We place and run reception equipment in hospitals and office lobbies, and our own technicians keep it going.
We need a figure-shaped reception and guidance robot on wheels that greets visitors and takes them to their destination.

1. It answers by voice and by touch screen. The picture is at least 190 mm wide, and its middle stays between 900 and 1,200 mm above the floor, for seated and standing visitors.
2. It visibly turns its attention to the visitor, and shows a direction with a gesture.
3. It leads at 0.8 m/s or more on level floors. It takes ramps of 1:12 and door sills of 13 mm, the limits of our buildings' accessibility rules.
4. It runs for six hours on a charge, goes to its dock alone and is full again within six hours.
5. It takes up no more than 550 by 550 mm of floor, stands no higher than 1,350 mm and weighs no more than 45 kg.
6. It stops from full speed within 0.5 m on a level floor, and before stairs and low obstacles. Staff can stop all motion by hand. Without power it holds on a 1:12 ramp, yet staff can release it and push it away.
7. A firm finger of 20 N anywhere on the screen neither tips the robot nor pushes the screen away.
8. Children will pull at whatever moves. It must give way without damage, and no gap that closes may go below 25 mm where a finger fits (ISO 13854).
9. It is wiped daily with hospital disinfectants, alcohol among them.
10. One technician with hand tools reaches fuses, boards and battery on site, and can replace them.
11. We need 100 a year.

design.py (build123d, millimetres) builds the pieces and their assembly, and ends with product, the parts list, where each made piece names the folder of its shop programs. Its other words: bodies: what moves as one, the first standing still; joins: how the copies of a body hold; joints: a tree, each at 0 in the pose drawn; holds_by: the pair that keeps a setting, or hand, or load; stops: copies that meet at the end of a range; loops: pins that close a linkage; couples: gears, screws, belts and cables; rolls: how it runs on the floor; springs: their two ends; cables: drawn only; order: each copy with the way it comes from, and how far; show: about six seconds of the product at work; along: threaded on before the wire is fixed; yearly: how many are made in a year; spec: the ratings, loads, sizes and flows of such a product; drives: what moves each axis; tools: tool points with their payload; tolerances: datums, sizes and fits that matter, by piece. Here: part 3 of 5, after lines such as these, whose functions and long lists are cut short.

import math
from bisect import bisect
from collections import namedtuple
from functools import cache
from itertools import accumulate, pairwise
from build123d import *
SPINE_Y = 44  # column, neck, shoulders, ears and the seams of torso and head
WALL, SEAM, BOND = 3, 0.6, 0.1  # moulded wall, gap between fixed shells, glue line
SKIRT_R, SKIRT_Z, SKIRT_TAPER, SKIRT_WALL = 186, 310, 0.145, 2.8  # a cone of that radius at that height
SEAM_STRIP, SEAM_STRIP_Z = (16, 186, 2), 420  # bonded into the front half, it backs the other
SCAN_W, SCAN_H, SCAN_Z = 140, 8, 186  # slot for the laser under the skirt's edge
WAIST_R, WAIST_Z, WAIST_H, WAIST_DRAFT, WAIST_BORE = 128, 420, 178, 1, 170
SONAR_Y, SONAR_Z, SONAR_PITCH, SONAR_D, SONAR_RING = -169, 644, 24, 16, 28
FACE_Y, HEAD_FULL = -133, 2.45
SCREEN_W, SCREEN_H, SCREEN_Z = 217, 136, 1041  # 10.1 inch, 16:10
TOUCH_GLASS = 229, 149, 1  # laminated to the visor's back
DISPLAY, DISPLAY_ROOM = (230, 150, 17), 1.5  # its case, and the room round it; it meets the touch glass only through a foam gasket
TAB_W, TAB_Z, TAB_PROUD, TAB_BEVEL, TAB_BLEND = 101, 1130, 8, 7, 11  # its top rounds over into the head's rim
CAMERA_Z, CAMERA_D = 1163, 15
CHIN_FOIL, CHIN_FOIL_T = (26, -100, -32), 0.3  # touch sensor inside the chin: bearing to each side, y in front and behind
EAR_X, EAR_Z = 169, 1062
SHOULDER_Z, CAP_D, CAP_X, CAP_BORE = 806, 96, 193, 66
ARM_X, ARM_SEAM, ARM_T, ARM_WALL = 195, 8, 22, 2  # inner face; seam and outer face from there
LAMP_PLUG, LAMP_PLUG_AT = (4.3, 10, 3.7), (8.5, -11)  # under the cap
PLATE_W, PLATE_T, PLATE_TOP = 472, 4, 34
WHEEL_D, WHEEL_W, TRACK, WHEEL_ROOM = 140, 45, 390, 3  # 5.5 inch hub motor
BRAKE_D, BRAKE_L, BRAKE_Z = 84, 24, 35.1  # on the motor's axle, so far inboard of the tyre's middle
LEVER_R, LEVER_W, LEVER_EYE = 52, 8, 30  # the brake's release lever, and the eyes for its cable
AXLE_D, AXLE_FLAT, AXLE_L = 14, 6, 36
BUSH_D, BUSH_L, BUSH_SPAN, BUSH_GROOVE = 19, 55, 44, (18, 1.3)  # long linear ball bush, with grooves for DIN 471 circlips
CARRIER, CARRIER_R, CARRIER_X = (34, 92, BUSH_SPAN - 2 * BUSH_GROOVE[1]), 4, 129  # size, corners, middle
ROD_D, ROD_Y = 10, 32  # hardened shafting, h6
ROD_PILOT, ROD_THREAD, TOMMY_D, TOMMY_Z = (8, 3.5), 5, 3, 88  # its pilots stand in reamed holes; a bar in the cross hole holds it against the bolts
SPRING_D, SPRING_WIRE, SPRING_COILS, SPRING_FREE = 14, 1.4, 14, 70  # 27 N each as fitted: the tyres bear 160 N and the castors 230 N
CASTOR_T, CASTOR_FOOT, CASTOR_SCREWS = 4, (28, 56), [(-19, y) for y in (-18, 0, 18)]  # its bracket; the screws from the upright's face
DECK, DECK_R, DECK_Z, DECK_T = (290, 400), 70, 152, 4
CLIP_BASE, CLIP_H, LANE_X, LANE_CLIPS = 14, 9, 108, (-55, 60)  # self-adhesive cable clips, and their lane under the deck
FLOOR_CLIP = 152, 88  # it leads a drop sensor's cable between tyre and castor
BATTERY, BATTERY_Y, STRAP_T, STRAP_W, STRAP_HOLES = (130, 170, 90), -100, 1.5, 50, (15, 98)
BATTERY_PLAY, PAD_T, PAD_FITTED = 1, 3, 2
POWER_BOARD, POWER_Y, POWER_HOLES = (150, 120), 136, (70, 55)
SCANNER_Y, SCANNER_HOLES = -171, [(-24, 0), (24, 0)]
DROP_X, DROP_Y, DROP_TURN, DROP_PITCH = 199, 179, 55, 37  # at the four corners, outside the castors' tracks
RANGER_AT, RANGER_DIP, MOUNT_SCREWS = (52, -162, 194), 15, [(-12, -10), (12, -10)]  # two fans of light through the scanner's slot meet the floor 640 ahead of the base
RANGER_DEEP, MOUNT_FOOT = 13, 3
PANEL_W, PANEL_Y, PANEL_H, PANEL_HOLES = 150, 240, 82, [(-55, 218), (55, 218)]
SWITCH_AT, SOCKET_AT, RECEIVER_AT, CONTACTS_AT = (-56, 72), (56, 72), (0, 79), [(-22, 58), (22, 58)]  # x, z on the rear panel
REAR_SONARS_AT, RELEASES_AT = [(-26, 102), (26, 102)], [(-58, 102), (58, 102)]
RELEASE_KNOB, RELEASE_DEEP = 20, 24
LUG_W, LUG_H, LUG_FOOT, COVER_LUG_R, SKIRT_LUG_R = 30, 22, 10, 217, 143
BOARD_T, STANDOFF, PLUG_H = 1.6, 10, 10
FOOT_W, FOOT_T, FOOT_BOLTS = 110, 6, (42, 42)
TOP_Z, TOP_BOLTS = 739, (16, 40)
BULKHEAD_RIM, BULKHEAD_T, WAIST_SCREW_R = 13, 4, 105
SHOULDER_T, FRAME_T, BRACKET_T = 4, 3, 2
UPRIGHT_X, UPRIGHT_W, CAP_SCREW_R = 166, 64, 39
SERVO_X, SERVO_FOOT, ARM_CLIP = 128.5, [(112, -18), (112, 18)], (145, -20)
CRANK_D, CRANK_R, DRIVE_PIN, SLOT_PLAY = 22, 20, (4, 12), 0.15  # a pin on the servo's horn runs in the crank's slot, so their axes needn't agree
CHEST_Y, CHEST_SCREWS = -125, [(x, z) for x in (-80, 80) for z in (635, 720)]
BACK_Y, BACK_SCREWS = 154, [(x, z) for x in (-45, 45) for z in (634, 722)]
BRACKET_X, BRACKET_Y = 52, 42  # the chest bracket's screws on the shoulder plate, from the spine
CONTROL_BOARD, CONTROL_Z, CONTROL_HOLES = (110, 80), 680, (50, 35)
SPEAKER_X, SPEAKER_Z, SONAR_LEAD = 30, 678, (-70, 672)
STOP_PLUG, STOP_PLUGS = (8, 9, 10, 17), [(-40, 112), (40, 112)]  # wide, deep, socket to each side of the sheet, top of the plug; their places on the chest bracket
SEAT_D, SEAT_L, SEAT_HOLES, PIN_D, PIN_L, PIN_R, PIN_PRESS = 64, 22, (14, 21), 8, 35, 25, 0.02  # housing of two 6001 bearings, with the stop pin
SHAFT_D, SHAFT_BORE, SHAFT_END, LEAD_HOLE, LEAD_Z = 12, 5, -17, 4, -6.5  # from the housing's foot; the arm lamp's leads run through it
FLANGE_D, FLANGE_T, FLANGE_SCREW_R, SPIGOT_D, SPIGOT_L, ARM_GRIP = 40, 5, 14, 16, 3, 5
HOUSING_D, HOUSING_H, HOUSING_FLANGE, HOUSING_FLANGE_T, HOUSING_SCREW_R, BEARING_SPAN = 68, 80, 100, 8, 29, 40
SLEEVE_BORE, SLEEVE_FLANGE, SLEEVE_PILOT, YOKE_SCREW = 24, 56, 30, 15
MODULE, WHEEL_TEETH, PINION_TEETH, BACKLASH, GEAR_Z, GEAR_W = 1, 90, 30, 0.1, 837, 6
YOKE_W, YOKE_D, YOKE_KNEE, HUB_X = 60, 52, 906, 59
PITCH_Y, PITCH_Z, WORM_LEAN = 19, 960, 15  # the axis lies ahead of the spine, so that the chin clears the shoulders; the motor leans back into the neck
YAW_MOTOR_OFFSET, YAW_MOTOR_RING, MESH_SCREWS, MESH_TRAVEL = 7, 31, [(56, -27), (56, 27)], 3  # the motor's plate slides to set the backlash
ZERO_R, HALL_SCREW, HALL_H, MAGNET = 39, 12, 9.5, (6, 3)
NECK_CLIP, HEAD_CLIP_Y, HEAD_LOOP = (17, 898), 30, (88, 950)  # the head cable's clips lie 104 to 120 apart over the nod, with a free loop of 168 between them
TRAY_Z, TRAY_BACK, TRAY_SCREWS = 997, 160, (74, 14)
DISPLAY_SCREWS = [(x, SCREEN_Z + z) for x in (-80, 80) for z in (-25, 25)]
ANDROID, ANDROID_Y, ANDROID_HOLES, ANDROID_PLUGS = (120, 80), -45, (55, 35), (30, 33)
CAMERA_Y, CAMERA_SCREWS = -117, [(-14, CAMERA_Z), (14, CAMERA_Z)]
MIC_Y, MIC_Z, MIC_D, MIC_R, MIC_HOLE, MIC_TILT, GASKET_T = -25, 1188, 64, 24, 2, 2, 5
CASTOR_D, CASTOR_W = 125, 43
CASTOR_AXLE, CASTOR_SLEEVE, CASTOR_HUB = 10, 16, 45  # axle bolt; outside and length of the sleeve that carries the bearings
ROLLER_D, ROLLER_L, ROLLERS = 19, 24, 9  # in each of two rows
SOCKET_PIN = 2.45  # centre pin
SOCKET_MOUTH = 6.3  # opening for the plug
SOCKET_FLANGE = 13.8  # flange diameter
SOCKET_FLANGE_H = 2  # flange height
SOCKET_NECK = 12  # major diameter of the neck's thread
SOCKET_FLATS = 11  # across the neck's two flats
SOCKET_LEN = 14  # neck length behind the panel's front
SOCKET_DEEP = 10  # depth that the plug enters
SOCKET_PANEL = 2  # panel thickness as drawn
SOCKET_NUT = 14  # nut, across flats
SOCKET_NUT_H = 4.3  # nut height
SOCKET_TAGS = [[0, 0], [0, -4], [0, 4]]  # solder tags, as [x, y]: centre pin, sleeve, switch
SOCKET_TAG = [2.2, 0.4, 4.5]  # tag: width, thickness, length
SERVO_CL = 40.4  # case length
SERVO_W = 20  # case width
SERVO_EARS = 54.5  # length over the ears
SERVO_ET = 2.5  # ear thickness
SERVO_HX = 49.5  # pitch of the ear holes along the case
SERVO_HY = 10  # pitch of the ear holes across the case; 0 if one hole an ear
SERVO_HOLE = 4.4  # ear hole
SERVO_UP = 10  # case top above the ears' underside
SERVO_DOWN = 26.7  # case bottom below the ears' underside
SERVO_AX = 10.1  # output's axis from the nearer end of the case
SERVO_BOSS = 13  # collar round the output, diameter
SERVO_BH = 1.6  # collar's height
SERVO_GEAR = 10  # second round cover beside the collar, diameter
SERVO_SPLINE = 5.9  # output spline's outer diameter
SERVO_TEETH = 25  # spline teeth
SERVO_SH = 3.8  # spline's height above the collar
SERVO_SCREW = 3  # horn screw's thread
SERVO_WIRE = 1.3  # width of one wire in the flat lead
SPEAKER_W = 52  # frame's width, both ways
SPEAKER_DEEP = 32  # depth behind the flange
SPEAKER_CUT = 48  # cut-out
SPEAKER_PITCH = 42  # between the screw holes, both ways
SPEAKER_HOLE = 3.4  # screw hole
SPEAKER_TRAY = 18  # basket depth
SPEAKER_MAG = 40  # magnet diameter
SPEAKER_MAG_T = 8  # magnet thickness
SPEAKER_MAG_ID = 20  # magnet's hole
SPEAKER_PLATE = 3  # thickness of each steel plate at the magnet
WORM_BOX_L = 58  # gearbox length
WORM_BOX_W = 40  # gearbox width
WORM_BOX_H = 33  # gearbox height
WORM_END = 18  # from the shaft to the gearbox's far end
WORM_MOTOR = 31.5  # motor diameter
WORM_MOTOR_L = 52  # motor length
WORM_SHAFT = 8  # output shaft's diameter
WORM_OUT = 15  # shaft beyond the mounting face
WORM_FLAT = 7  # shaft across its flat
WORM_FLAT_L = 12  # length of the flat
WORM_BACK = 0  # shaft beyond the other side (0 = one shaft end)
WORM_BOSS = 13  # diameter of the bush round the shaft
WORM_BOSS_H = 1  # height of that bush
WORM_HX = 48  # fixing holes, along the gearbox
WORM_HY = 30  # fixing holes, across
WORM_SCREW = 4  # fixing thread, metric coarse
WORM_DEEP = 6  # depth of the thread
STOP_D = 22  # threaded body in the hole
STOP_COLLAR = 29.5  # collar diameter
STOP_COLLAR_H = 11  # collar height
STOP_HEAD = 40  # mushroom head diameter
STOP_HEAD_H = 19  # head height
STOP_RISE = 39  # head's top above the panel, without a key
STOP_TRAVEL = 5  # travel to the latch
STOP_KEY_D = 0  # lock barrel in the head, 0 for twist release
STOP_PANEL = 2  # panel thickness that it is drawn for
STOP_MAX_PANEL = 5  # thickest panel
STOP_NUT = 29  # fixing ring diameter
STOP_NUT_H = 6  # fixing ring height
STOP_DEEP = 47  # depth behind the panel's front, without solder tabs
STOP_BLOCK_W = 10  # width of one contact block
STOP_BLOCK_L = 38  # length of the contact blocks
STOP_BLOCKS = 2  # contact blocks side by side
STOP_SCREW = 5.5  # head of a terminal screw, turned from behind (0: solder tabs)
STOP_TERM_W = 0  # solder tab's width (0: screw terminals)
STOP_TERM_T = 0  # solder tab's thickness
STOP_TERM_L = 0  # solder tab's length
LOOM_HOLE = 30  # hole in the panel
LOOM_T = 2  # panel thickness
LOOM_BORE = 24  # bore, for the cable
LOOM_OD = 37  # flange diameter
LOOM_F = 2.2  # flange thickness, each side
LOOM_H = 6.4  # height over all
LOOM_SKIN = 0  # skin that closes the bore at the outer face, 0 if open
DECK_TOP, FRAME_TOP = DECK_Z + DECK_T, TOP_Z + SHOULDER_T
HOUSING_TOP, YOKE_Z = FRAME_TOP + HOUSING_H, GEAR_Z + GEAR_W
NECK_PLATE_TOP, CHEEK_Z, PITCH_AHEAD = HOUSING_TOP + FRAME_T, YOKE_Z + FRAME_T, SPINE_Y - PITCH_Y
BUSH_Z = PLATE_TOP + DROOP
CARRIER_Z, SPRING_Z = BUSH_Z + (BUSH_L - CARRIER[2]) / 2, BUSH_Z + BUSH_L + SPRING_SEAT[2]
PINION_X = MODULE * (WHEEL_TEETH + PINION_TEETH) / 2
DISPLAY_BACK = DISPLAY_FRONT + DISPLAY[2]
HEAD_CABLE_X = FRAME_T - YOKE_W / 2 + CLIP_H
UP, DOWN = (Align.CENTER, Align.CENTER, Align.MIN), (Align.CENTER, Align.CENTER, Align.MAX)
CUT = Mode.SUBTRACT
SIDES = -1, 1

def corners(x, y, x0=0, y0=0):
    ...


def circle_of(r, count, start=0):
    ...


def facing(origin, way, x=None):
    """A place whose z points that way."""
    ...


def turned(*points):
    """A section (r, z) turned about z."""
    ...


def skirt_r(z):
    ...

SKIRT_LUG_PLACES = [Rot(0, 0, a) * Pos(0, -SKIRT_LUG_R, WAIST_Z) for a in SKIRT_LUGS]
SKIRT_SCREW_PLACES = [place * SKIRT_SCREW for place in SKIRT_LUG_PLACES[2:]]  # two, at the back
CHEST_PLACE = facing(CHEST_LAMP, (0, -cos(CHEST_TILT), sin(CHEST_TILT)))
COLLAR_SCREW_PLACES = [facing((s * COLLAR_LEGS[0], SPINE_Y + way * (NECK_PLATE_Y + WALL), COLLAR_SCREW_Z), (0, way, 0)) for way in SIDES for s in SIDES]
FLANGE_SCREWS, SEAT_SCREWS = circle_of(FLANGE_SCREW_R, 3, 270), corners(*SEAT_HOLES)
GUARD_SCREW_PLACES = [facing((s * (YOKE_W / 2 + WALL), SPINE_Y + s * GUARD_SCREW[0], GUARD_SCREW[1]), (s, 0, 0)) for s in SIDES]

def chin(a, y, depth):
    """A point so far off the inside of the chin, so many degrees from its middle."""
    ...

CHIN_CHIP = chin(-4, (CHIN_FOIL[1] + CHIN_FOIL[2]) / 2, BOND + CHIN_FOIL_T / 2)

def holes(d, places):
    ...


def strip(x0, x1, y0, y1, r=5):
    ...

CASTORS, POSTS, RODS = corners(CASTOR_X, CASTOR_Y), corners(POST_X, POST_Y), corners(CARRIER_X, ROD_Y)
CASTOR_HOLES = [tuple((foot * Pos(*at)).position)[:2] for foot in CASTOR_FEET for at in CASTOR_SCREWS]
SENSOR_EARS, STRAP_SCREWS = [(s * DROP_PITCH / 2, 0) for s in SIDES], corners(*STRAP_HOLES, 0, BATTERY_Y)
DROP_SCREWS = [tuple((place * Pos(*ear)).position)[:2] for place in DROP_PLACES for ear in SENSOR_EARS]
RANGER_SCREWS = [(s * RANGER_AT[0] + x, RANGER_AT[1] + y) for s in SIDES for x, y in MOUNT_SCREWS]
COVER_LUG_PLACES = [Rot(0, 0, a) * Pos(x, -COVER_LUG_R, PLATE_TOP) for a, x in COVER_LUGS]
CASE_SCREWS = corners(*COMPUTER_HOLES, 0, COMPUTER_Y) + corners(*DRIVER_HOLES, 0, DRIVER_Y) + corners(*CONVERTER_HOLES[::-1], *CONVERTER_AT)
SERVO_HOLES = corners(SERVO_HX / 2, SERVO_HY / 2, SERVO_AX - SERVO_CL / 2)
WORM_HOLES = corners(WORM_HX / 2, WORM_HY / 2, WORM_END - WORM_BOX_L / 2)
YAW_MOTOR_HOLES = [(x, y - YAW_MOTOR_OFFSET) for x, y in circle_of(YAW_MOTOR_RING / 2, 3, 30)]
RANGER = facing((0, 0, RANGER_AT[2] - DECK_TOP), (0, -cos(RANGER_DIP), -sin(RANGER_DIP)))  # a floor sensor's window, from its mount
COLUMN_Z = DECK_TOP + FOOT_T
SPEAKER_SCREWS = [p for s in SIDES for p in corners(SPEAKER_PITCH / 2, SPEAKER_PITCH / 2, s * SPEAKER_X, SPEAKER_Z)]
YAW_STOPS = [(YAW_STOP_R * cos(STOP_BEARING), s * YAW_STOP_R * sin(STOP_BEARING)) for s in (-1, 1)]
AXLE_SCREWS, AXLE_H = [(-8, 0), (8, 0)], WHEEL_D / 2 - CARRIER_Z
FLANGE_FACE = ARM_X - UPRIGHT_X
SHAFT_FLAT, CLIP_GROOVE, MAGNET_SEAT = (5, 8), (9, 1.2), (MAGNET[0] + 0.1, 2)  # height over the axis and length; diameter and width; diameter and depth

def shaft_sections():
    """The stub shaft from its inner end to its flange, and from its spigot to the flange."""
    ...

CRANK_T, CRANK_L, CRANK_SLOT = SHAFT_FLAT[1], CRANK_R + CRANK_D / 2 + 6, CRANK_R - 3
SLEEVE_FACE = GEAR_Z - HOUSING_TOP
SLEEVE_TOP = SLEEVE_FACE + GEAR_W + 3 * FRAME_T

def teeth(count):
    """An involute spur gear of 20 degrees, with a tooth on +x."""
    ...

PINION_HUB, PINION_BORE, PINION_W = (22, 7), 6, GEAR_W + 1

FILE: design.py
def make_yaw_pinion():
    with BuildPart() as pinion:
        extrude(teeth(PINION_TEETH), amount=PINION_W, dir=(0, 0, 1))
        Cylinder(PINION_HUB[0] / 2, PINION_HUB[1], align=DOWN)
        Hole(PINION_BORE / 2)
        chamfer(pinion.edges().group_by(Axis.Z)[0], 0.4)
        with Locations(facing((0, 0, -PINION_HUB[1] / 2), (1, 0, 0))):
            Cylinder(4 / 2, PINION_HUB[0], align=UP, mode=CUT)
    return pinion.part


def board(size, screws):
    with BuildPart() as part:
        with BuildSketch():
            RectangleRounded(*size, 3)
            add(holes(3.2, corners(*screws)), mode=CUT)
        extrude(amount=BOARD_T)
    return part.part


def make_power_board():
    return board(POWER_BOARD, POWER_HOLES)


def make_control_board():
    return board(CONTROL_BOARD, CONTROL_HOLES)


# ======== Standard parts

def ring(bore, outside, z0, z1):
    return turned((bore / 2, z0), (outside / 2, z0), (outside / 2, z1), (bore / 2, z1))


@cache
def screw(kind, d, length):
    """The head bears on z = 0; a set screw's top lies there."""
    head, high, key = {"ISO7380": {3: (5.7, 1.65, 2), 4: (7.6, 2.2, 2.5), 6: (10.5, 3.3, 4), 10: (17.5, 5.5, 6)}, "ISO4762": {3: (5.5, 3, 2.5), 4: (7, 4, 3), 5: (8.5, 5, 4), 6: (10, 6, 5)},
                       "ISO4026": {4: (0, 0, 2), 5: (0, 0, 2.5), 6: (0, 0, 3)}, "TAPPING": {2.9: (5.5, 2.4, 2)}}[kind][d]
    with BuildPart() as part:
        Cylinder(d / 2, length, align=DOWN)
        chamfer(part.edges().sort_by(Axis.Z)[0], d / 3 if kind == "TAPPING" else d / 10)
        if head:
            Cylinder(head / 2, high, align=UP)
            fillet(part.edges().sort_by(Axis.Z)[-1], high / 10 if kind == "ISO4762" else 0.8 * high)
        with BuildSketch(Plane.XY.offset(high)):
            RegularPolygon(key / 2, 6, major_radius=False)
        extrude(amount=-d / 3, mode=CUT)
    return part.part


def nut(d, flats, high):
    with BuildPart() as part:
        with BuildSketch():
            RegularPolygon(flats / 2, 6, major_radius=False)
            Circle(d / 2, mode=CUT)
        extrude(amount=high)
    return part.part


def make_rod_bolt():
    with BuildPart() as bolt:
        Cylinder(ROD_THREAD / 2, 20, align=DOWN)
        chamfer(bolt.edges().sort_by(Axis.Z)[0], 0.5)
        add(turned((0, 0), (5.9, 0), (5.9, 1), (4, 1.8), (0, 1.8)))
        with BuildSketch():
            RegularPolygon(8 / 2, 6, major_radius=False)
        extrude(amount=5.4)
    return bolt.part


def pin(d, length):
    with BuildPart() as part:
        Cylinder(d / 2, length, align=UP)
        chamfer(part.edges().filter_by(GeomType.CIRCLE), d / 10)
    return part.part


def clinch_nut(d, shank, body, high):
    return turned((d / 2, -0.9), (shank / 2, -0.9), (shank / 2, 0), (body / 2, 0), (body / 2, high), (d / 2, high))


def bearing_rings(bore, outside, width):
    middle = bore + (outside - bore) / 3
    return ring(bore, middle, 0, width), ring(middle + 0.1, outside, 0, width)


def clip(groove, outside, t, gap):
    with BuildPart() as part:
        add(ring(groove, outside, 0, t))
        Box(outside, gap, 2 * t, align=(Align.MIN, Align.CENTER, Align.CENTER), mode=CUT)
    return part.part


def make_deck_grommet():
    """A smooth barrel inside a ring of barbed fingers."""
    r, bore, catch = LOOM_HOLE / 2 - 0.1, LOOM_BORE / 2, -DECK_T - 0.1
    with BuildPart() as grommet:
        add(turned((r, 0), (r, catch), (r + 0.7, catch), (r - 0.3, catch - 3), (r - 1, catch - 3), (r - 1, 0)))
        with PolarLocations(r, 6, 15):
            Box(4, 2, 2 * DECK_T, align=DOWN, mode=CUT)
        add(turned((bore + 0.8, 1.6), (r + 2, 1.6), (r + 2, 0), (bore + 1, 0), (bore + 1, catch - 3), (bore, catch - 3), (bore, 0.8)))
    return grommet.part


def cable_clip(d):
    """On its adhesive foot; the cable runs along x."""
    with BuildPart() as part:
        Box(CLIP_BASE, CLIP_BASE, 2, align=UP)
        Box(5, 3, CLIP_H, align=UP)
        with Locations(facing((0, 0, CLIP_H), (1, 0, 0))):
            Cylinder(d / 2 + 1.2, 5)
            Cylinder(d / 2, 5, mode=CUT)
        with Locations((0, 0, CLIP_H)):
            Box(5, d / 3, d, align=UP, mode=CUT)
    return part.part


def make_bush():
    root, wide = BUSH_GROOVE
    with BuildPart() as bush:
        Cylinder(BUSH_D / 2, BUSH_L, align=UP)
        chamfer(bush.edges().filter_by(GeomType.CIRCLE), 0.4)
        Hole(ROD_D / 2 + 0.02)
        add([ring(root, 2 * BUSH_D, z, z + wide) for z in ((BUSH_L - BUSH_SPAN) / 2, (BUSH_L + BUSH_SPAN) / 2 - wide)], mode=CUT)
    return bush.part


def make_spring():
    return ring(SPRING_D - 2 * SPRING_WIRE, SPRING_D, 0, DECK_Z - SPRING_Z)


# ======== Bought units; every output points along +z

def make_hub_stator():
    """The flatted axle with its windings; z = 0 is the middle of the tyre."""
    r, shoulder = AXLE_D / 2 - 0.02, TRACK / 2 - CARRIER_X - CARRIER[0] / 2
    with BuildPart() as stator:
        add(turned((0, -12), (44, -12), (44, 12), (9, 12), (9, shoulder), (r, shoulder), (r, shoulder + AXLE_L - 0.5), (r - 0.5, shoulder + AXLE_L), (0, shoulder + AXLE_L)))
        with Locations((0, AXLE_FLAT, shoulder + 2)):
            Box(AXLE_D, AXLE_D, AXLE_L, align=(Align.CENTER, Align.MIN, Align.MIN), mode=CUT)
    return stator.part


def make_hub_rotor():
    return turned((0, -20), (30, -20), (44, -17), (53, -17), (53, 17), (44, 17), (20, 23), (9.05, 23), (9.05, 12.1), (44.5, 12.1), (44.5, -12.1), (0, -12.1))


def make_hub_brake():
    """Its magnet body is keyed to the axle; its springs press a lining on the rotor's side. Either eye takes the sheath of the release cable."""
    with BuildPart() as brake:
        add(ring(18, BRAKE_D, BRAKE_Z - BRAKE_L / 2, BRAKE_Z + BRAKE_L / 2))
        chamfer(brake.edges().filter_by(GeomType.CIRCLE).group_by(SortBy.RADIUS)[-1], 1)
        with Locations((0, BRAKE_D / 2, BRAKE_Z)):
            Box(3 * LEVER_W, 20, 3, mode=CUT)
            with GridLocations(2 * LEVER_EYE - 3, 0, 2, 1):
                Box(3, 2 * LEVER_R - BRAKE_D + 10, 10)
        with Locations(facing((0, LEVER_R, BRAKE_Z), (1, 0, 0))):
            Hole(2.5 / 2)
    return brake.part


def make_brake_lever():
    """Swung either way, its cam lifts the lining and opens the brake's switch."""
    with BuildPart() as lever:
        with BuildSketch(Plane.XY.offset(BRAKE_Z)):
            add(strip(-LEVER_W / 2, LEVER_W / 2, BRAKE_D / 2 - 10, LEVER_R + 4, 3))
        extrude(amount=1.5, both=True)
    return lever.part


def make_release_sleeve():
    return turned((0, -RELEASE_DEEP), (4, -RELEASE_DEEP), (4, -16), (6, -16), (6, 0), (8, 0), (8, 2), (3.05, 2), (3.05, -14), (0, -14))


def make_release_knob():
    r = RELEASE_KNOB / 2
    return turned((0, -14), (3, -14), (3, 2), (5, 2), (5, 7), (r, 9), (r, 13), (r - 1, 14), (0, 14))


def make_hub_tyre():
    with BuildPart() as tyre:
        Cylinder(WHEEL_D / 2, WHEEL_W)
        fillet(tyre.edges().filter_by(GeomType.CIRCLE), 10)
        Hole(53)
        add([ring(WHEEL_D - 4, WHEEL_D + 2, z - 1, z + 1) for z in (-7, 7)], mode=CUT)
    return tyre.part


def make_battery():
    with BuildPart() as battery:
        Box(*BATTERY, align=UP)
        fillet(battery.edges(), 5)
    return battery.part


def finned_case(size, screws):
    """An electronics case on a flange of 2 mm."""
    with BuildPart() as case:
        with BuildSketch():
            RectangleRounded(2 * screws[0] + 12, size[1], 4)
            add(holes(4.5, corners(*screws)), mode=CUT)
        extrude(amount=2)
        Box(*size, align=UP)
        with Locations((0, 0, size[2])), GridLocations(8, 0, size[0] // 8 - 1, 1):
            Box(4, size[1] - 24, 12, mode=CUT)
    return case.part


def make_scanner():
    with BuildPart() as scanner:
        with BuildSketch():
            SlotOverall(56, 9)
            add(holes(3.4, SCANNER_HOLES), mode=CUT)
        extrude(amount=2)
        with BuildSketch():
            RectangleRounded(38, 38, 8)
        extrude(amount=20)
        Cylinder(17.5, SCAN_Z + 6 - DECK_TOP, align=UP)
        fillet(scanner.edges().sort_by(Axis.Z)[-1], 2)
    return scanner.part


def make_drop_sensor():
    with BuildPart() as sensor:
        with BuildSketch():
            SlotOverall(DROP_PITCH + 8, 8)
            add(holes(3.4, SENSOR_EARS), mode=CUT)
        extrude(amount=2)
        with Locations((0, 0, -4)):
            Box(26, 12, 13, align=UP)
    return sensor.part


def make_floor_sensor():
    """Its window lies on z = 0."""
    with BuildPart() as sensor:
        with BuildSketch(Plane.XY.offset(-RANGER_DEEP)):
            SlotOverall(DROP_PITCH + 8, 8)
            add(holes(3.4, SENSOR_EARS), mode=CUT)
        extrude(amount=2)
        Box(26, 12, RANGER_DEEP, align=DOWN)
        with GridLocations(15, 0, 2, 1):
            Cylinder(2.5, 2, mode=CUT)
    return sensor.part


def panel_part(head, high):
    """A contact or sensor on an M12 x 1 stem."""
    with BuildPart() as part:
        Cylinder(head / 2, high, align=UP)
        fillet(part.edges().sort_by(Axis.Z)[-1], high / 2)
        Cylinder(12 / 2, 16, align=DOWN)
    return part.part


def make_main_switch():
    with BuildPart() as switch:
        add(turned((0, -17), (11, -17), (11, -6), (11.9, -2.1), (11.4, -2.1), (11.4, 0), (13, 0), (12, 2.2), (0, 2.2)))
        with Locations(Pos(0, 0, 2) * Rot(10, 0, 0)):
            Cylinder(9.6, 5)
        with Locations((0, -3.5, -17), (0, 3.5, -17)):
            Box(6.3, 0.8, 8, align=DOWN)
    return switch.part


def make_sonar():
    """Its transducers' faces lie on z = 0."""
    with BuildPart() as sonar:
        with GridLocations(SONAR_PITCH, 0, 2, 1):
            Cylinder(SONAR_D / 2, 14, align=DOWN)
            Cylinder(SONAR_D / 2 - 2, 3, mode=CUT)
        with Locations((0, 0, -14)):
            Box(45, 20, BOARD_T, align=DOWN)
    return sonar.part


SPLINE_END, HORN_WEB, HORN_T = SERVO_X - UPRIGHT_X + SERVO_UP + SERVO_BH + SERVO_SH, 2, 5
HUB_COLLAR, HUB_SCREW_Z, HUB_HOLES = 26, 7.5, circle_of(FLANGE_SCREW_R, 3, 90)


def make_servo_horn():
    """Its outer face lies on z = 0."""
    with BuildPart() as horn:
        with BuildSketch():
            Circle(7)
            with Locations((CRANK_R, 0)):
                Circle(4)
            make_hull()
            add(holes(3.2, [(0, 0)]) + holes(3, [(CRANK_R, 0)]), mode=CUT)
        extrude(amount=-HORN_T)
        with Locations((0, 0, -HORN_WEB)):
            Cylinder(SERVO_SPLINE / 2 + 0.02, HORN_T, align=DOWN, mode=CUT)
        with Locations(Pos(0, 0, -HORN_WEB) * Rot(0, 0, 90)), PolarLocations(SERVO_SPLINE / 2, SERVO_TEETH):
            Box(0.55, 0.28, HORN_T - HORN_WEB, align=DOWN)
    return horn.part


def make_drive_pin():
    """A shoulder screw; the shoulder bears on z = 0."""
    r, top = DRIVE_PIN[0] / 2, DRIVE_PIN[1]
    with BuildPart() as part:
        add(turned((0, -HORN_T), (1.5, -HORN_T), (1.5, 0), (r, 0), (r, top), (3.5, top), (3.5, top + 3), (0, top + 3)))
        with BuildSketch(Plane.XY.offset(top + 3)):
            RegularPolygon(2 / 2, 6, major_radius=False)
        extrude(amount=-1.5, mode=CUT)
    return part.part


def make_slip_hub():
    """Its collar is set on the flat of the pitch motor's shaft; its flange carries the head."""
    spigot, bore, collar = shaft_sections()[1], WORM_SHAFT / 2 + 0.01, HUB_COLLAR / 2
    with BuildPart() as hub:
        add(turned((bore, HUB_SCREW_Z - 5), (collar, HUB_SCREW_Z - 5), (collar, HUB_SCREW_Z + 5), (FLANGE_D / 2, HUB_SCREW_Z + 5), *spigot[::-1], (bore, spigot[0][1])))
        with Locations(*[(x, y, FLANGE_FACE) for x, y in HUB_HOLES]):
            Hole(4 / 2, 6)
        with Locations(facing((0, 0, HUB_SCREW_Z), (0, 1, 0))):
            Cylinder(5 / 2, HUB_COLLAR, align=UP, mode=CUT)
    return hub.part

def d_shaft(d, flat, start, end):
    with BuildPart() as shaft:
        add(turned((0, start), (d / 2 - 0.01, start), (d / 2 - 0.01, end - 0.4), (d / 2 - 0.4, end), (0, end)))
        with Locations((flat - d / 2, 0, end)):
            Box(d, d, 12, align=(Align.MIN, Align.CENTER, Align.MAX), mode=CUT)
    return shaft.part


def make_yaw_motor():
    with BuildPart() as motor:
        with Locations((0, -YAW_MOTOR_OFFSET)):
            add(turned((0, 0), (18.5, 0), (18.5, -26.5), (17.25, -26.5), (17.25, -57.3), (5, -57.3), (5, -59.8), (16, -59.8), (16, -61.4), (7, -61.4), (7, -70.3), (0, -70.3)))
        Cylinder(6, 6, align=UP)
        Cylinder(3.03, 12, mode=CUT)
        with Locations(*YAW_MOTOR_HOLES):
            Cylinder(3 / 2, 4, align=DOWN, mode=CUT)
    return motor.part


def make_angle_sensor():
    with BuildPart() as sensor:
        Box(20, 20, 2.6, align=UP)
        Box(5, 4, 4.4, align=UP)
        Cylinder(6, 2, mode=CUT)
    return sensor.part


def make_zero_sensor():
    with BuildPart() as sensor:
        extrude(strip(-5, 5, -HALL_SCREW - 5, 4, 2), amount=3)
        Box(8, 7, HALL_H, align=UP)
        with Locations((0, -HALL_SCREW)):
            Hole(3.4 / 2)
    return sensor.part


def make_lamp_strip():
    with BuildPart() as lamps:
        extrude(strip(-4, 4, -132, -32, 0.5), amount=0.6)
        with Locations((0, -82)), GridLocations(0, 8, 1, 12):
            Box(2.8, 3.5, 1.6, align=UP)
    return lamps.part


def make_display():
    """z = 0 is the visor's back, as for the touch glass."""
    with BuildPart() as display:
        with BuildSketch(Plane.XY.offset(-DISPLAY_BACK)), Locations((0, SCREEN_Z)):
            RectangleRounded(*DISPLAY[:2], 4)
        extrude(amount=DISPLAY[2])
        with Locations(*[(x, z, -DISPLAY_BACK) for x, z in DISPLAY_SCREWS]):
            Cylinder(4 / 2, 8, align=UP, mode=CUT)
    return display.part


def make_touch_glass():
    with BuildPart() as glass:
        with BuildSketch(), Locations((0, SCREEN_Z)):
            RectangleRounded(*TOUCH_GLASS[:2], 4)
        extrude(amount=-TOUCH_GLASS[2])
    return glass.part


def make_chin_sensor():
    """A foil, as it lies on the shell, with the socket of its chip."""
    def pad(bearings, places, high):
        sections = []
        for y in places:
            low, top = (Edge.make_spline([Vector(p.X, y, p.Z) for p in (chin(a, y, depth) for a in bearings)], parameters=list(bearings)) for depth in high)
            sections.append(Wire([low, Edge.make_line(low @ 1, top @ 1), top, Edge.make_line(top @ 0, low @ 0)]))
        return Solid.make_loft(sections)

    half, front, back = CHIN_FOIL
    with BuildPart() as sensor:
        add(pad(range(-half, half + 1, 4), [front + k * (back - front) / 6 for k in range(7)], (BOND, BOND + CHIN_FOIL_T)))
        add(pad((-6, -4, -2), [CHIN_CHIP.Y + k * 3 for k in (-1, 0, 1)], (BOND + CHIN_FOIL_T / 2, 4)))
    return sensor.part


def make_lamp_plug():
    # Both halves, mated
    with BuildPart() as plug:
        Box(*LAMP_PLUG, align=UP)
    return plug.part


def make_stop_socket():
    """It snaps into the sheet below z = 0, and has a nose for the plug's latch."""
    wide, deep, half, _ = STOP_PLUG
    side = [(wide / 2 + x, z) for x, z in ((0, -half), (0, -6), (0.7, -BRACKET_T - 0.1), (0, -BRACKET_T - 0.1), (0, 0), (2, 0), (2, 1.5), (0, 1.5), (0, half))]
    with BuildPart() as socket:
        with BuildSketch(Plane.XZ):
            Polygon(*side, *[(-x, z) for x, z in side[::-1]], align=None)
        extrude(amount=deep / 2, both=True)
        Box(wide - 2, deep - 2, half, align=DOWN, mode=CUT)
        with Locations((0, 0, half)):
            Box(wide - 2, deep - 2, 7, align=DOWN, mode=CUT)
        with BuildSketch(Plane.YZ):
            Polygon((deep / 2, half - 3), (deep / 2 + 0.7, half - 3), (deep / 2, half - 0.5), align=None)
        extrude(amount=1.5, both=True)
    return socket.part


def make_stop_plug():
    wide, deep, half, top = STOP_PLUG
    latch = [(0, top), (0, top - 2), (0.8, top - 2), (0.8, half - 3.1), (0.1, half - 3.1), (0.8, half - 5), (1.7, half - 5), (1.7, top)]
    with BuildPart() as plug:
        with Locations((0, 0, half)):
            Box(wide, deep, top - half, align=UP)
            Box(wide - 2.2, deep - 2.2, 6.5, align=DOWN)
        with BuildSketch(Plane.YZ):
            Polygon(*[(deep / 2 + y, z) for y, z in latch], align=None)
        extrude(amount=2, both=True)
    return plug.part


def make_camera():
    long = CAMERA_Y - FACE_Y + TAB_PROUD - 0.5
    with BuildPart() as camera:
        Box(36, 26, BOARD_T, align=DOWN)
        with Locations(*[(x, 0) for x, _ in CAMERA_SCREWS]):
            Hole(3.2 / 2)
        add(turned((0, 0), (CAMERA_D / 2, 0), (CAMERA_D / 2, long), (5, long), (3, long - 1.5), (0, long - 1)))
    return camera.part


def make_android_board():
    with BuildPart() as unit:
        add(board(ANDROID, ANDROID_HOLES))
        with Locations((0, 0, BOARD_T)):
            Box(40, 40, 3, align=UP)
            with GridLocations(5.5, 0, 8, 1):
                Box(1.5, 40, 12, align=UP)
            with GridLocations(ANDROID_PLUGS[0], 2 * ANDROID_PLUGS[1], 3, 2):
                Box(20, 8, PLUG_H, align=UP)
    return unit.part


def make_mic_array():
    with BuildPart() as unit:
        Cylinder(MIC_D / 2, BOARD_T, align=DOWN)
        Box(14, 6, 7, align=DOWN)
    return unit.part


# ======== Catalogue units

def make_castor_wheel():
    # Two staggered rows of rubber rollers, free on their pins, let it run sideways. They are drawn in one with the hub
    r, pins, row = CASTOR_D / 2, (CASTOR_D - ROLLER_D) / 2, (CASTOR_W - ROLLER_D) / 2
    end = math.sqrt(r ** 2 - (ROLLER_L / 2) ** 2) - pins
    with BuildPart() as roller:
        with BuildSketch():
            with BuildLine():
                tread = ThreePointArc((-end, -ROLLER_L / 2), (-ROLLER_D / 2, 0), (-end, ROLLER_L / 2))
                Polyline(tread @ 0, (0, -ROLLER_L / 2), (0, ROLLER_L / 2), tread @ 1)
            make_face()
        revolve(axis=Axis.Y)
    with BuildPart() as wheel:
        add(turned((CASTOR_SLEEVE / 2 + 0.03, 0), (r - ROLLER_D + 1, 0), (r - ROLLER_D + 1, row + 6), (r - ROLLER_D - 4, row + 6), (r - ROLLER_D - 5, 3),
                   (CASTOR_SLEEVE + 1, 3), (CASTOR_SLEEVE, CASTOR_W / 2), (CASTOR_SLEEVE / 2 + 0.03, CASTOR_W / 2)))
        mirror(about=Plane.XY)
        for k, way in enumerate(SIDES):
            with Locations((0, 0, way * row)):
                with PolarLocations(pins, ROLLERS, 180 * k / ROLLERS - 90):
                    add(roller.part)
                with PolarLocations(pins - 4, ROLLERS, 180 * (k + 1) / ROLLERS - 90):
                    Box(16, 6, 10)
    return wheel.part


def make_socket_body():
    with BuildPart() as body:
        Cylinder(SOCKET_NECK / 2, SOCKET_LEN, align=(Align.CENTER, Align.CENTER, Align.MAX))
        Box(SOCKET_NECK, SOCKET_FLATS, 2 * SOCKET_LEN, mode=Mode.INTERSECT)  # two flats keep it from turning
        Cylinder(SOCKET_FLANGE / 2, SOCKET_FLANGE_H, align=(Align.CENTER, Align.CENTER, Align.MIN))
        chamfer(body.edges().group_by(Axis.Z)[-1], 0.5)
        with Locations((0, 0, SOCKET_FLANGE_H)):
            Cylinder(SOCKET_MOUTH / 2, SOCKET_DEEP, align=(Align.CENTER, Align.CENTER, Align.MAX), mode=Mode.SUBTRACT)
    return body.part


def make_socket_metal():
    wide, thick, long = SOCKET_TAG
    with BuildPart() as metal:
        with Locations((0, 0, SOCKET_FLANGE_H - SOCKET_DEEP)):
            Cylinder(SOCKET_PIN / 2, SOCKET_DEEP - 1, align=(Align.CENTER, Align.CENTER, Align.MIN))
        fillet(metal.edges().group_by(Axis.Z)[-1], 0.3 * SOCKET_PIN)
        for x, y in SOCKET_TAGS:
            with Locations((x, y, -SOCKET_LEN - long / 2)):
                Box(wide, thick, long)
            with Locations(Location((x, y, -SOCKET_LEN - 0.65 * long), (90, 0, 0))):
                Cylinder(0.28 * wide, 2, mode=Mode.SUBTRACT)  # wire eye
    return metal.part


def make_socket_nut():
    with BuildPart() as nut:
        with BuildSketch(Plane.XY.offset(-SOCKET_PANEL)):
            RegularPolygon(SOCKET_NUT / 2, 6, major_radius=False, rotation=30)
            Circle(SOCKET_NECK / 2 + 0.02, mode=Mode.SUBTRACT)
        extrude(amount=-SOCKET_NUT_H)
    return nut.part


def make_servo_case():
    mid = SERVO_AX - SERVO_CL / 2
    with BuildPart() as case:
        with Locations((mid, 0, (SERVO_UP - SERVO_DOWN) / 2)):
            Box(SERVO_CL, SERVO_W, SERVO_UP + SERVO_DOWN)
        fillet(case.edges().filter_by(Axis.Z), SERVO_W * 0.05)
        for z in (SERVO_UP - 0.28 * (SERVO_UP + SERVO_DOWN) * 0.5, 0.25 * SERVO_UP - 0.75 * SERVO_DOWN):  # seams between lid, middle and floor
            with BuildSketch(Plane.XY.offset(z)):
                with Locations((mid, 0)):
                    Rectangle(SERVO_CL + 1, SERVO_W + 1)
                    Rectangle(SERVO_CL - 0.5, SERVO_W - 0.5, mode=Mode.SUBTRACT)
            extrude(amount=0.25, mode=Mode.SUBTRACT)
        with BuildSketch():
            with Locations((mid, 0)):
                RectangleRounded(SERVO_EARS, SERVO_W, SERVO_W * 0.08)
                with Locations(*[(x, y) for x in (-SERVO_HX / 2, SERVO_HX / 2) for y in (-SERVO_HY / 2, SERVO_HY / 2)]):
                    Circle(SERVO_HOLE / 2, mode=Mode.SUBTRACT)
        extrude(amount=SERVO_ET)
        with Locations((0, 0, SERVO_UP + SERVO_BH / 2)):
            Cylinder(SERVO_BOSS / 2, SERVO_BH)
        with Locations((-SERVO_BOSS / 2 - SERVO_GEAR * 0.15, 0, SERVO_UP + SERVO_BH / 2)):
            Cylinder(SERVO_GEAR / 2, SERVO_BH)
        with Locations((0, 0, SERVO_UP + SERVO_BH)):
            Hole(SERVO_SPLINE / 2 + 0.2, 2)
        with Locations((SERVO_AX, 0, 4 - SERVO_DOWN)):
            Box(3, 3 * SERVO_WIRE + 0.6, SERVO_WIRE + 0.6, mode=Mode.SUBTRACT)  # where the lead comes out
    return case.part


def make_servo_output():
    low, top = SERVO_UP + SERVO_BH - 2, SERVO_UP + SERVO_BH + SERVO_SH
    with BuildPart() as output:
        with Locations((0, 0, (low + top) / 2)):
            Cylinder(SERVO_SPLINE / 2, top - low)
        with Locations((0, 0, top - SERVO_SH / 2 + 0.2)):
            with PolarLocations(SERVO_SPLINE / 2, SERVO_TEETH):
                Box(0.1 * SERVO_SPLINE, 1.3 * SERVO_SPLINE / SERVO_TEETH, SERVO_SH - 0.4, mode=Mode.SUBTRACT)  # between the teeth
        with Locations((0, 0, top)):
            Hole(SERVO_SCREW / 2, SERVO_SH + 1)
    return output.part


def make_speaker_frame():
    a, b = SPEAKER_CUT / 2 - 1.5, min(SPEAKER_MAG / 2 + 3, SPEAKER_CUT / 2 - 2)
    with BuildPart() as frame:
        with BuildSketch(Plane.XZ):  # 0.8 mm sheet, pressed to a bowl
            with BuildLine():
                Polyline((0, -SPEAKER_TRAY), (b, -SPEAKER_TRAY), (a + 0.9, 0), (a + 0.9, 0.8), (a, 0.8), (b - 0.9, -SPEAKER_TRAY + 0.8), (0, -SPEAKER_TRAY + 0.8), close=True)
            make_face()
        revolve(axis=Axis.Z)
        with PolarLocations((a + b) / 2, 4):
            with Locations((0, 0, -SPEAKER_TRAY * 0.48)):
                Box(12, SPEAKER_CUT * 0.42, SPEAKER_TRAY * 0.5, mode=Mode.SUBTRACT)  # windows behind the cone
        with BuildSketch():
            with BuildSketch(mode=Mode.PRIVATE) as rounds:
                Circle(SPEAKER_W / 2)
                with GridLocations(SPEAKER_PITCH, SPEAKER_PITCH, 2, 2):
                    Circle(SPEAKER_HOLE)
            make_hull(rounds.sketch.edges())
            Circle(a, mode=Mode.SUBTRACT)
            with GridLocations(SPEAKER_PITCH, SPEAKER_PITCH, 2, 2):
                Circle(SPEAKER_HOLE / 2, mode=Mode.SUBTRACT)
        extrude(amount=0.8)
        with Locations((0, 0, -SPEAKER_TRAY), (0, 0, -SPEAKER_TRAY - SPEAKER_PLATE - SPEAKER_MAG_T)):
            Cylinder(SPEAKER_MAG / 2 - 1, SPEAKER_PLATE, align=(Align.CENTER, Align.CENTER, Align.MAX))
        with Locations((0, 0, -SPEAKER_TRAY)):
            Cylinder(SPEAKER_MAG_ID / 2 - 2, SPEAKER_DEEP - SPEAKER_TRAY, align=(Align.CENTER, Align.CENTER, Align.MAX))  # the pole
    return frame.part


def make_speaker_magnet():
    with BuildPart() as magnet:
        with Locations((0, 0, -SPEAKER_TRAY - SPEAKER_PLATE)):
            Cylinder(SPEAKER_MAG / 2, SPEAKER_MAG_T, align=(Align.CENTER, Align.CENTER, Align.MAX))
            Cylinder(SPEAKER_MAG_ID / 2, SPEAKER_MAG_T, align=(Align.CENTER, Align.CENTER, Align.MAX), mode=Mode.SUBTRACT)
        chamfer(magnet.edges().filter_by(GeomType.CIRCLE), 0.5)
    return magnet.part


def make_speaker_cone():
    a, c, low, roll = SPEAKER_CUT / 2 - 1.5, SPEAKER_MAG_ID / 2 - 1.4, -SPEAKER_TRAY + 2.5, 0.08 * SPEAKER_W
    with BuildPart() as cone:
        with BuildSketch(Plane.XZ):  # edge, half-round roll, cone and dust cap: one curve drawn twice, 0.4 mm apart
            with BuildLine():
                for z in (0.8, 1.2):
                    Line((a + 1.5, z), (a - 0.5, z))
                    ThreePointArc((a - 0.5, z), (a - 0.5 - roll / 2, z + 0.35 * roll), (a - 0.5 - roll, z))
                    Line((a - 0.5 - roll, z), (c, low + z))
                    ThreePointArc((c, low + z), (c / 2, low + z + 0.26 * c), (0, low + z + 0.35 * c))
                Line((a + 1.5, 0.8), (a + 1.5, 1.2))
                Line((0, low + 0.35 * c + 0.8), (0, low + 0.35 * c + 1.2))
            make_face()
        revolve(axis=Axis.Z)
        with BuildSketch(Plane.XY.offset(0.8)):  # the card ring that holds the edge down
            Circle(SPEAKER_W / 2 - 0.5)
            Circle(a + 0.5, mode=Mode.SUBTRACT)
            with GridLocations(SPEAKER_PITCH, SPEAKER_PITCH, 2, 2):
                Circle(SPEAKER_HOLE, mode=Mode.SUBTRACT)
        extrude(amount=1.2)
    return cone.part


def make_speaker_terminals():
    inner = SPEAKER_MAG / 2 - 0.9
    long = min(SPEAKER_CUT / 2 - 0.8, SPEAKER_MAG / 2 + 8) - inner  # so that the tags pass the cut-out
    with BuildPart() as terminals:
        with Locations((0, -inner, -SPEAKER_TRAY)):
            Box(10, 2.8, 1, align=(Align.CENTER, Align.MAX, Align.MAX))  # fibre board under the bowl's floor
        with Locations((-3, -inner, -SPEAKER_TRAY - 1), (3, -inner, -SPEAKER_TRAY - 1)):
            Box(2.4, long, 0.5, align=(Align.CENTER, Align.MAX, Align.MAX))
    return terminals.part


def make_worm_gearbox():
    mid = WORM_END - WORM_BOX_L / 2
    with BuildPart() as gearbox:
        with Locations((mid, 0, -WORM_BOX_H / 2)):
            Box(WORM_BOX_L, WORM_BOX_W, WORM_BOX_H)
        fillet(gearbox.edges().filter_by(Axis.Z), 3)
        with BuildSketch(Plane.XY.offset(-2)):
            with Locations((mid, 0)):
                RectangleRounded(WORM_BOX_L, WORM_BOX_W, 3)
                RectangleRounded(WORM_BOX_L - 0.8, WORM_BOX_W - 0.8, 2.6, mode=Mode.SUBTRACT)
        extrude(amount=-0.4, mode=Mode.SUBTRACT)  # the joint under the cover plate
        with Locations((0, 0, WORM_BOSS_H / 2)):
            Cylinder(WORM_BOSS / 2, WORM_BOSS_H)
        with Locations((0, 0, -WORM_BOX_H / 2)):
            Cylinder(WORM_SHAFT / 2 + 0.05, 2 * WORM_BOX_H, mode=Mode.SUBTRACT)
        with Locations(*[(mid + x * WORM_HX / 2, y * WORM_HY / 2, -WORM_DEEP / 2) for x in (-1, 1) for y in (-1, 1)]):
            Cylinder(WORM_SCREW / 2, WORM_DEEP, mode=Mode.SUBTRACT)
    return gearbox.part


def make_worm_motor():
    back = WORM_END - WORM_BOX_L - WORM_MOTOR_L
    with BuildPart() as motor:
        with Locations(Location((back + WORM_MOTOR_L / 2, 0, -WORM_BOX_H / 2), (0, 90, 0))):
            Cylinder(WORM_MOTOR / 2, WORM_MOTOR_L)
        fillet(motor.faces().sort_by(Axis.X)[0].edges(), 1.5)
        with Locations(Location((back - 1.2, 0, -WORM_BOX_H / 2), (0, 90, 0))):
            Cylinder(WORM_MOTOR * 0.2, 2.4)  # the rear bearing
    return motor.part


def make_worm_tags():
    back = WORM_END - WORM_BOX_L - WORM_MOTOR_L
    with BuildPart() as tags:
        with Locations((back - 4, WORM_MOTOR * 0.33, -WORM_BOX_H / 2), (back - 4, -WORM_MOTOR * 0.33, -WORM_BOX_H / 2)):
            Box(8, 0.5, 2.8)
            Cylinder(0.6, 3, rotation=(90, 0, 0), mode=Mode.SUBTRACT)
    return tags.part


def make_worm_shaft():
    with BuildPart() as shaft:
        with Locations((0, 0, (WORM_OUT - WORM_BOX_H - WORM_BACK) / 2)):
            Cylinder(WORM_SHAFT / 2, WORM_OUT + WORM_BOX_H + WORM_BACK)
        chamfer(shaft.edges().filter_by(GeomType.CIRCLE), 0.4)
        with Locations((WORM_FLAT, 0, WORM_OUT - WORM_FLAT_L / 2)):
            Box(WORM_SHAFT, WORM_SHAFT, WORM_FLAT_L, mode=Mode.SUBTRACT)
        if WORM_BACK:
            with Locations((WORM_FLAT, 0, WORM_FLAT_L / 2 - WORM_BOX_H - WORM_BACK)):
                Box(WORM_SHAFT, WORM_SHAFT, WORM_FLAT_L, mode=Mode.SUBTRACT)
    return shaft.part


def make_stop_body():
    with BuildPart() as body:
        Cylinder(STOP_COLLAR / 2, STOP_COLLAR_H, align=(Align.CENTER, Align.CENTER, Align.MIN))
        fillet(body.edges().group_by(Axis.Z)[-1], 1.2)
        Cylinder(STOP_D / 2, STOP_MAX_PANEL + STOP_NUT_H + 2, rotation=(180, 0, 0), align=(Align.CENTER, Align.CENTER, Align.MIN))
        with Locations((0, 0, STOP_COLLAR_H)):
            Cylinder(0.41 * STOP_D + 0.15, 2 * STOP_TRAVEL + 2, mode=Mode.SUBTRACT)  # the head's stem slides here
    return body.part


def make_stop_head():
    with BuildPart() as head:
        with Locations((0, 0, STOP_RISE - STOP_HEAD_H / 2)):
            Cylinder(STOP_HEAD / 2, STOP_HEAD_H)
        fillet(head.edges().group_by(Axis.Z)[-1], 0.5 * STOP_HEAD_H)
        fillet(head.edges().group_by(Axis.Z)[0], 1.5)
        with Locations((0, 0, STOP_COLLAR_H - 0.8)):
            Cylinder(0.41 * STOP_D, STOP_RISE - STOP_COLLAR_H - 2, align=(Align.CENTER, Align.CENTER, Align.MIN))
        if STOP_KEY_D:
            with Locations((0, 0, STOP_RISE - 1)):
                Cylinder(STOP_KEY_D / 2, 5, align=(Align.CENTER, Align.CENTER, Align.MIN))
            with Locations((0, 0, STOP_RISE + 4)):
                Box(2, 0.55 * STOP_KEY_D, 6, mode=Mode.SUBTRACT)  # keyway
        else:
            with BuildSketch(Plane.XY.offset(STOP_RISE)):  # arrows that show the way to turn
                for a in (0, 120, 240):
                    SlotArc(CenterArc((0, 0), 0.19 * STOP_HEAD, a, 60), 0.035 * STOP_HEAD)
                    with Locations(Location((0.19 * STOP_HEAD * math.cos(math.radians(a)), 0.19 * STOP_HEAD * math.sin(math.radians(a)), 0), (0, 0, a + 30))):
                        RegularPolygon(0.07 * STOP_HEAD, 3)
            extrude(amount=-0.7, mode=Mode.SUBTRACT)
    return head.part


def make_stop_nut():
    with BuildPart() as nut:
        with Locations((0, 0, -STOP_PANEL - STOP_NUT_H / 2)):
            Cylinder(STOP_NUT / 2, STOP_NUT_H)
            with PolarLocations(STOP_NUT / 2, 12):
                Cylinder(0.05 * STOP_NUT, STOP_NUT_H, mode=Mode.SUBTRACT)
            Cylinder(STOP_D / 2, STOP_NUT_H, mode=Mode.SUBTRACT)
    return nut.part


def make_stop_contacts():
    top = -STOP_MAX_PANEL - STOP_NUT_H - 2
    with BuildPart() as contacts:
        with Locations((0, 0, top - 3)):
            Box(STOP_COLLAR, STOP_COLLAR, 6)  # coupling on the body's end
        fillet(contacts.edges().filter_by(Axis.Z), 2)
        with Locations((0, 0, (top - 6 - STOP_DEEP) / 2)):
            with GridLocations(STOP_BLOCK_W, 0, STOP_BLOCKS, 1):
                Box(STOP_BLOCK_W - 0.3, STOP_BLOCK_L, STOP_DEEP + top - 6)
        if STOP_SCREW:
            with GridLocations(STOP_BLOCK_W, STOP_BLOCK_L, STOP_BLOCKS, 2):
                with Locations((0, 0, 8 - STOP_DEEP)):
                    Box(4.5, 12, 4.5, mode=Mode.SUBTRACT)  # the wire goes in at the block's end
            with GridLocations(STOP_BLOCK_W, STOP_BLOCK_L - 10, STOP_BLOCKS, 2):
                with Locations((0, 0, -STOP_DEEP)):
                    Cylinder(STOP_SCREW / 2 + 0.5, 6, mode=Mode.SUBTRACT)
                with Locations((0, 0, 2.2 - STOP_DEEP)):
                    Cylinder(STOP_SCREW / 2, 2.4)  # terminal screw, sunk
                with Locations((0, 0, 1 - STOP_DEEP)):
                    Box(STOP_SCREW, 1, 1.6, mode=Mode.SUBTRACT)
        else:
            with Locations((0, 0, -STOP_DEEP - STOP_TERM_L / 2)):
                with GridLocations(STOP_BLOCK_W, STOP_BLOCK_L - 1.6 * STOP_TERM_W, STOP_BLOCKS, 2):
                    Box(STOP_TERM_W, STOP_TERM_T, STOP_TERM_L)
    return contacts.part


def make_loom_grommet():
    with BuildPart() as grommet:
        with Locations((0, 0, LOOM_F / 2), (0, 0, -LOOM_T - LOOM_F / 2)):
            Cylinder(LOOM_OD / 2, LOOM_F)
        fillet(grommet.edges(), 0.4 * LOOM_F)
        with Locations((0, 0, -LOOM_T / 2)):
            Cylinder(LOOM_HOLE / 2, LOOM_T)  # the groove that the panel sits in
        with Locations((0, 0, LOOM_F - LOOM_SKIN)):
            Cylinder(LOOM_BORE / 2, LOOM_H - LOOM_SKIN, align=(Align.CENTER, Align.CENTER, Align.MAX), mode=Mode.SUBTRACT)
        rims = grommet.edges().filter_by(GeomType.CIRCLE).filter_by(lambda e: abs(e.radius - LOOM_BORE / 2) < 0.01).sort_by(Axis.Z)
        fillet(rims[:1] if LOOM_SKIN else rims, 0.2 * LOOM_F)
    return grommet.part


# ======== Places. Of a pair, the first is on the robot's right (-x).

HANDS = [(1, -1, "right"), (2, 1, "left")]  # number, side, name
ABOVE, BELOW, AHEAD, BEHIND = (0, 0, 1), (0, 0, -1), (0, -1, 0), (0, 1, 0)
OVER = Rot(180, 0, 0)


def lying(places, z, y0=0, way=ABOVE):
    return [facing((x, y0 + y, z), way) for x, y in places]


def upright(places, y, way):
    return [facing((x, y, z), way) for x, z in places]


def upon(parents, places, z, turn=Rot()):
    return [parent * Pos(x, y, z) * turn for parent in parents for x, y in places]


def spine(z):
    return Pos(0, SPINE_Y, z)


MIDDLE = [(0, 0)]
CARRIER_PLACES = [Pos(s * CARRIER_X, 0, CARRIER_Z) for s in SIDES]
WHEEL_PLACES = [facing((s * TRACK / 2, 0, WHEEL_D / 2), (-s, 0, 0)) for s in SIDES]
BUSH_PLACES = lying(RODS, BUSH_Z)
CASTOR_PLACES = [facing((x, y, CASTOR_D / 2), (math.copysign(1, x), 0, 0)) for x, y in CASTORS]
PANEL_PLACES = upright([SOCKET_AT, RECEIVER_AT, *CONTACTS_AT, *REAR_SONARS_AT, *RELEASES_AT], PANEL_Y, BEHIND)
MOUNT_PLACES = [Pos(s * RANGER_AT[0], RANGER_AT[1], DECK_TOP) for s in SIDES]
RANGER_PLACES = [place * RANGER for place in MOUNT_PLACES]
STRIP_PLACES = [facing((s * (skirt_r(SEAM_STRIP_Z) - SKIRT_WALL - 0.22), 0, SEAM_STRIP_Z), (-s, 0, -SKIRT_TAPER)) for s in SIDES]
SEAT_PLACES = [*(facing((s * UPRIGHT_X, SPINE_Y, SHOULDER_Z), (s, 0, 0)) for s in SIDES), facing((-YOKE_W / 2, PITCH_Y, PITCH_Z), (-1, 0, 0), BEHIND)]
SERVO_PLACES = [facing((s * SERVO_X, SPINE_Y, SHOULDER_Z), (s, 0, 0), ABOVE) for s in SIDES]
SPEAKER_PLACES = upright([(s * SPEAKER_X, SPEAKER_Z) for s in SIDES], BACK_Y, BEHIND)
ARM_PLACES = [facing((s * ARM_X, SPINE_Y, SHOULDER_Z), (s, 0, 0)) for s in SIDES]
HUB_PLACE = facing((YOKE_W / 2, PITCH_Y, PITCH_Z), (1, 0, 0))
HORN_PLACES = [place * Pos(0, 0, SPLINE_END + HORN_WEB) for place in SEAT_PLACES[:2]]
YAW_MOTOR_PLACE = facing((PINION_X, SPINE_Y, HOUSING_TOP - FRAME_T), ABOVE, BEHIND)
PINION_PLACE = YAW_MOTOR_PLACE * Pos(0, 0, FRAME_T + SLEEVE_FACE - 0.5)
PITCH_SHAFT_PLACE = facing((YOKE_W / 2 - FRAME_T, PITCH_Y, PITCH_Z), (1, 0, 0), ABOVE)
PITCH_MOTOR_PLACE = PITCH_SHAFT_PLACE * Rot(0, 0, WORM_LEAN)
LAMP_PLACES = [*(facing((s * EAR_X, SPINE_Y, EAR_Z), (s, 0, 0)) for s in SIDES), CHEST_PLACE]
POWER_PLACE = Pos(0, POWER_Y, PLATE_TOP - PLATE_T + STANDOFF)
CONTROL_PLACE = facing((0, CHEST_Y + STANDOFF, CONTROL_Z), BEHIND, (-1, 0, 0))
ANDROID_PLACE = Pos(0, ANDROID_Y, TRAY_Z + STANDOFF)
BOARDS = [(POWER_PLACE, POWER_HOLES), (CONTROL_PLACE, CONTROL_HOLES), (ANDROID_PLACE, ANDROID_HOLES)]
UNDERSIDE = PLATE_TOP - PLATE_T
STRAP_Z = PLATE_TOP + STRAP_T + BATTERY[2] + PAD_FITTED
LEAD_CLIPS = [*(facing((s * LANE_X, y, DECK_Z), BELOW, BEHIND) for s in SIDES for y in LANE_CLIPS), *(facing((s * ARM_CLIP[0], SPINE_Y + ARM_CLIP[1], FRAME_TOP), ABOVE, BEHIND) for s in SIDES),
              *lying(corners(*FLOOR_CLIP), PLATE_TOP)]
CABLE_CLIPS = [facing((FRAME_T - YOKE_W / 2, SPINE_Y + NECK_CLIP[0], NECK_CLIP[1]), (1, 0, 0), ABOVE), facing((HEAD_CABLE_X, HEAD_CLIP_Y, TRAY_Z + BRACKET_T), ABOVE, AHEAD)]
STOP_PLUG_PLACES = lying(STOP_PLUGS, FRAME_TOP + BRACKET_T)

SCREWS = {  # standard, size, length, places; those of chassis, drives and joints have a locking patch, DIN 267-28
    "Castor bolt": ("ISO7380", CASTOR_AXLE, 65, upon(CASTOR_PLACES, MIDDLE, -CASTOR_HUB / 2 - CASTOR_T, OVER)),
    "Castor screw": ("ISO7380", 4, 8, lying(CASTOR_HOLES, PLATE_TOP + CASTOR_T)),
    "Post screw": ("ISO7380", 6, 16, lying(POSTS, UNDERSIDE, way=BELOW)),
    "Deck screw": ("ISO7380", 6, 16, lying([(s * CARRIER_X, 0) for s in SIDES] + POSTS, DECK_TOP)),
    "Axle screw": ("ISO4026", 6, 10, upon(CARRIER_PLACES, AXLE_SCREWS, AXLE_H + AXLE_FLAT + 10)),
    "Strap screw": ("ISO7380", 4, 8, lying(STRAP_SCREWS, PLATE_TOP + 2 * STRAP_T)),
    "Chassis screw": ("ISO7380", 4, 6, lying(PANEL_HOLES, PLATE_TOP + 2)),
    "Case screw": ("ISO7380", 4, 6, lying(CASE_SCREWS, DECK_TOP + 2)),
    "Sensor screw": ("ISO7380", 3, 6, lying(DROP_SCREWS, PLATE_TOP + 2) + lying(SCANNER_HOLES, DECK_TOP + 2, SCANNER_Y) + lying([(-ZERO_R - HALL_SCREW, 0)], NECK_PLATE_TOP + 3, SPINE_Y)),
    "Mount screw": ("ISO7380", 3, 8, lying(RANGER_SCREWS, DECK_TOP + MOUNT_FOOT)),
    "Floor sensor screw": ("TAPPING", 2.9, 9.5, upon(RANGER_PLACES, SENSOR_EARS, 2 - RANGER_DEEP)),
    "Board screw": ("ISO7380", 3, 6, [p for place, at in BOARDS for p in upon([place], corners(*at), BOARD_T)]),
    "Foot bolt": ("ISO4762", 6, 16, lying(corners(*FOOT_BOLTS), COLUMN_Z, SPINE_Y)),
    "Cover screw": ("ISO7380", 4, 12, upon(COVER_LUG_PLACES, MIDDLE, -PLATE_T, OVER)),
    "Lug screw": ("ISO7380", 4, 16, upon(SKIRT_LUG_PLACES, MIDDLE, LUG_FOOT)),
    "Skirt screw": ("ISO7380", 4, 10, SKIRT_SCREW_PLACES),
    "Waist screw": ("ISO7380", 4, 8, lying(circle_of(WAIST_SCREW_R, 4, 45), WAIST_Z + WALL)),
    "Seat screw": ("ISO4762", 3, 25, upon(SEAT_PLACES, SEAT_SCREWS, SEAT_L)),
    "Cap screw": ("TAPPING", 2.9, 13, upon(SEAT_PLACES[:2], [(0, -CAP_SCREW_R), (0, CAP_SCREW_R)], -SHOULDER_T, OVER)),
    "Servo screw": ("ISO7380", 3, 6, upon(SERVO_PLACES, SERVO_HOLES, SERVO_ET)),
    "Spline screw": ("ISO7380", 3, 6, HORN_PLACES),
    "Crank screw": ("ISO4026", 4, 6, [p * facing((0, SHAFT_FLAT[0] + 6, SHAFT_END + CRANK_T / 2), BEHIND) for p in SEAT_PLACES[:2]]),
    "Servo foot screw": ("ISO7380", 4, 8, lying(corners(*SERVO_FOOT[1]), FRAME_TOP + FRAME_T, SPINE_Y)),
    "Bracket screw": ("ISO7380", 4, 6, lying(corners(BRACKET_X, BRACKET_Y), FRAME_TOP + BRACKET_T, SPINE_Y)),
    "Speaker screw": ("ISO7380", 3, 6, upright(SPEAKER_SCREWS, BACK_Y + 0.8, BEHIND)),
    "Neck bolt": ("ISO4762", 6, 20, lying(corners(*TOP_BOLTS), FRAME_TOP + HOUSING_FLANGE_T, SPINE_Y)),
    "Neck plate screw": ("ISO7380", 4, 10, lying(circle_of(HOUSING_SCREW_R, 4, 45), NECK_PLATE_TOP, SPINE_Y)),

    "Yaw stop screw": ("ISO7380", 6, 12, lying(YAW_STOPS, HOUSING_TOP, SPINE_Y, BELOW)),
    "Motor plate screw": ("ISO7380", 4, 10, lying(MESH_SCREWS, HOUSING_TOP - FRAME_T, SPINE_Y, BELOW)),
    "Yaw motor screw": ("ISO7380", 3, 6, upon([YAW_MOTOR_PLACE], YAW_MOTOR_HOLES, FRAME_T)),
    "Pinion screw": ("ISO4026", 4, 8, [PINION_PLACE * facing((2.5 + 8, 0, -PINION_HUB[1] / 2), (1, 0, 0))]),
    "Yoke screw": ("ISO4762", 4, 25, lying(corners(YOKE_SCREW, YOKE_SCREW), HOUSING_TOP + SLEEVE_TOP, SPINE_Y)),
    "Collar screw": ("ISO7380", 3, 8, COLLAR_SCREW_PLACES),
    "Guard screw": ("ISO7380", 3, 6, GUARD_SCREW_PLACES),
    "Pitch motor screw": ("ISO7380", 4, 8, upon([PITCH_MOTOR_PLACE], WORM_HOLES, FRAME_T)),
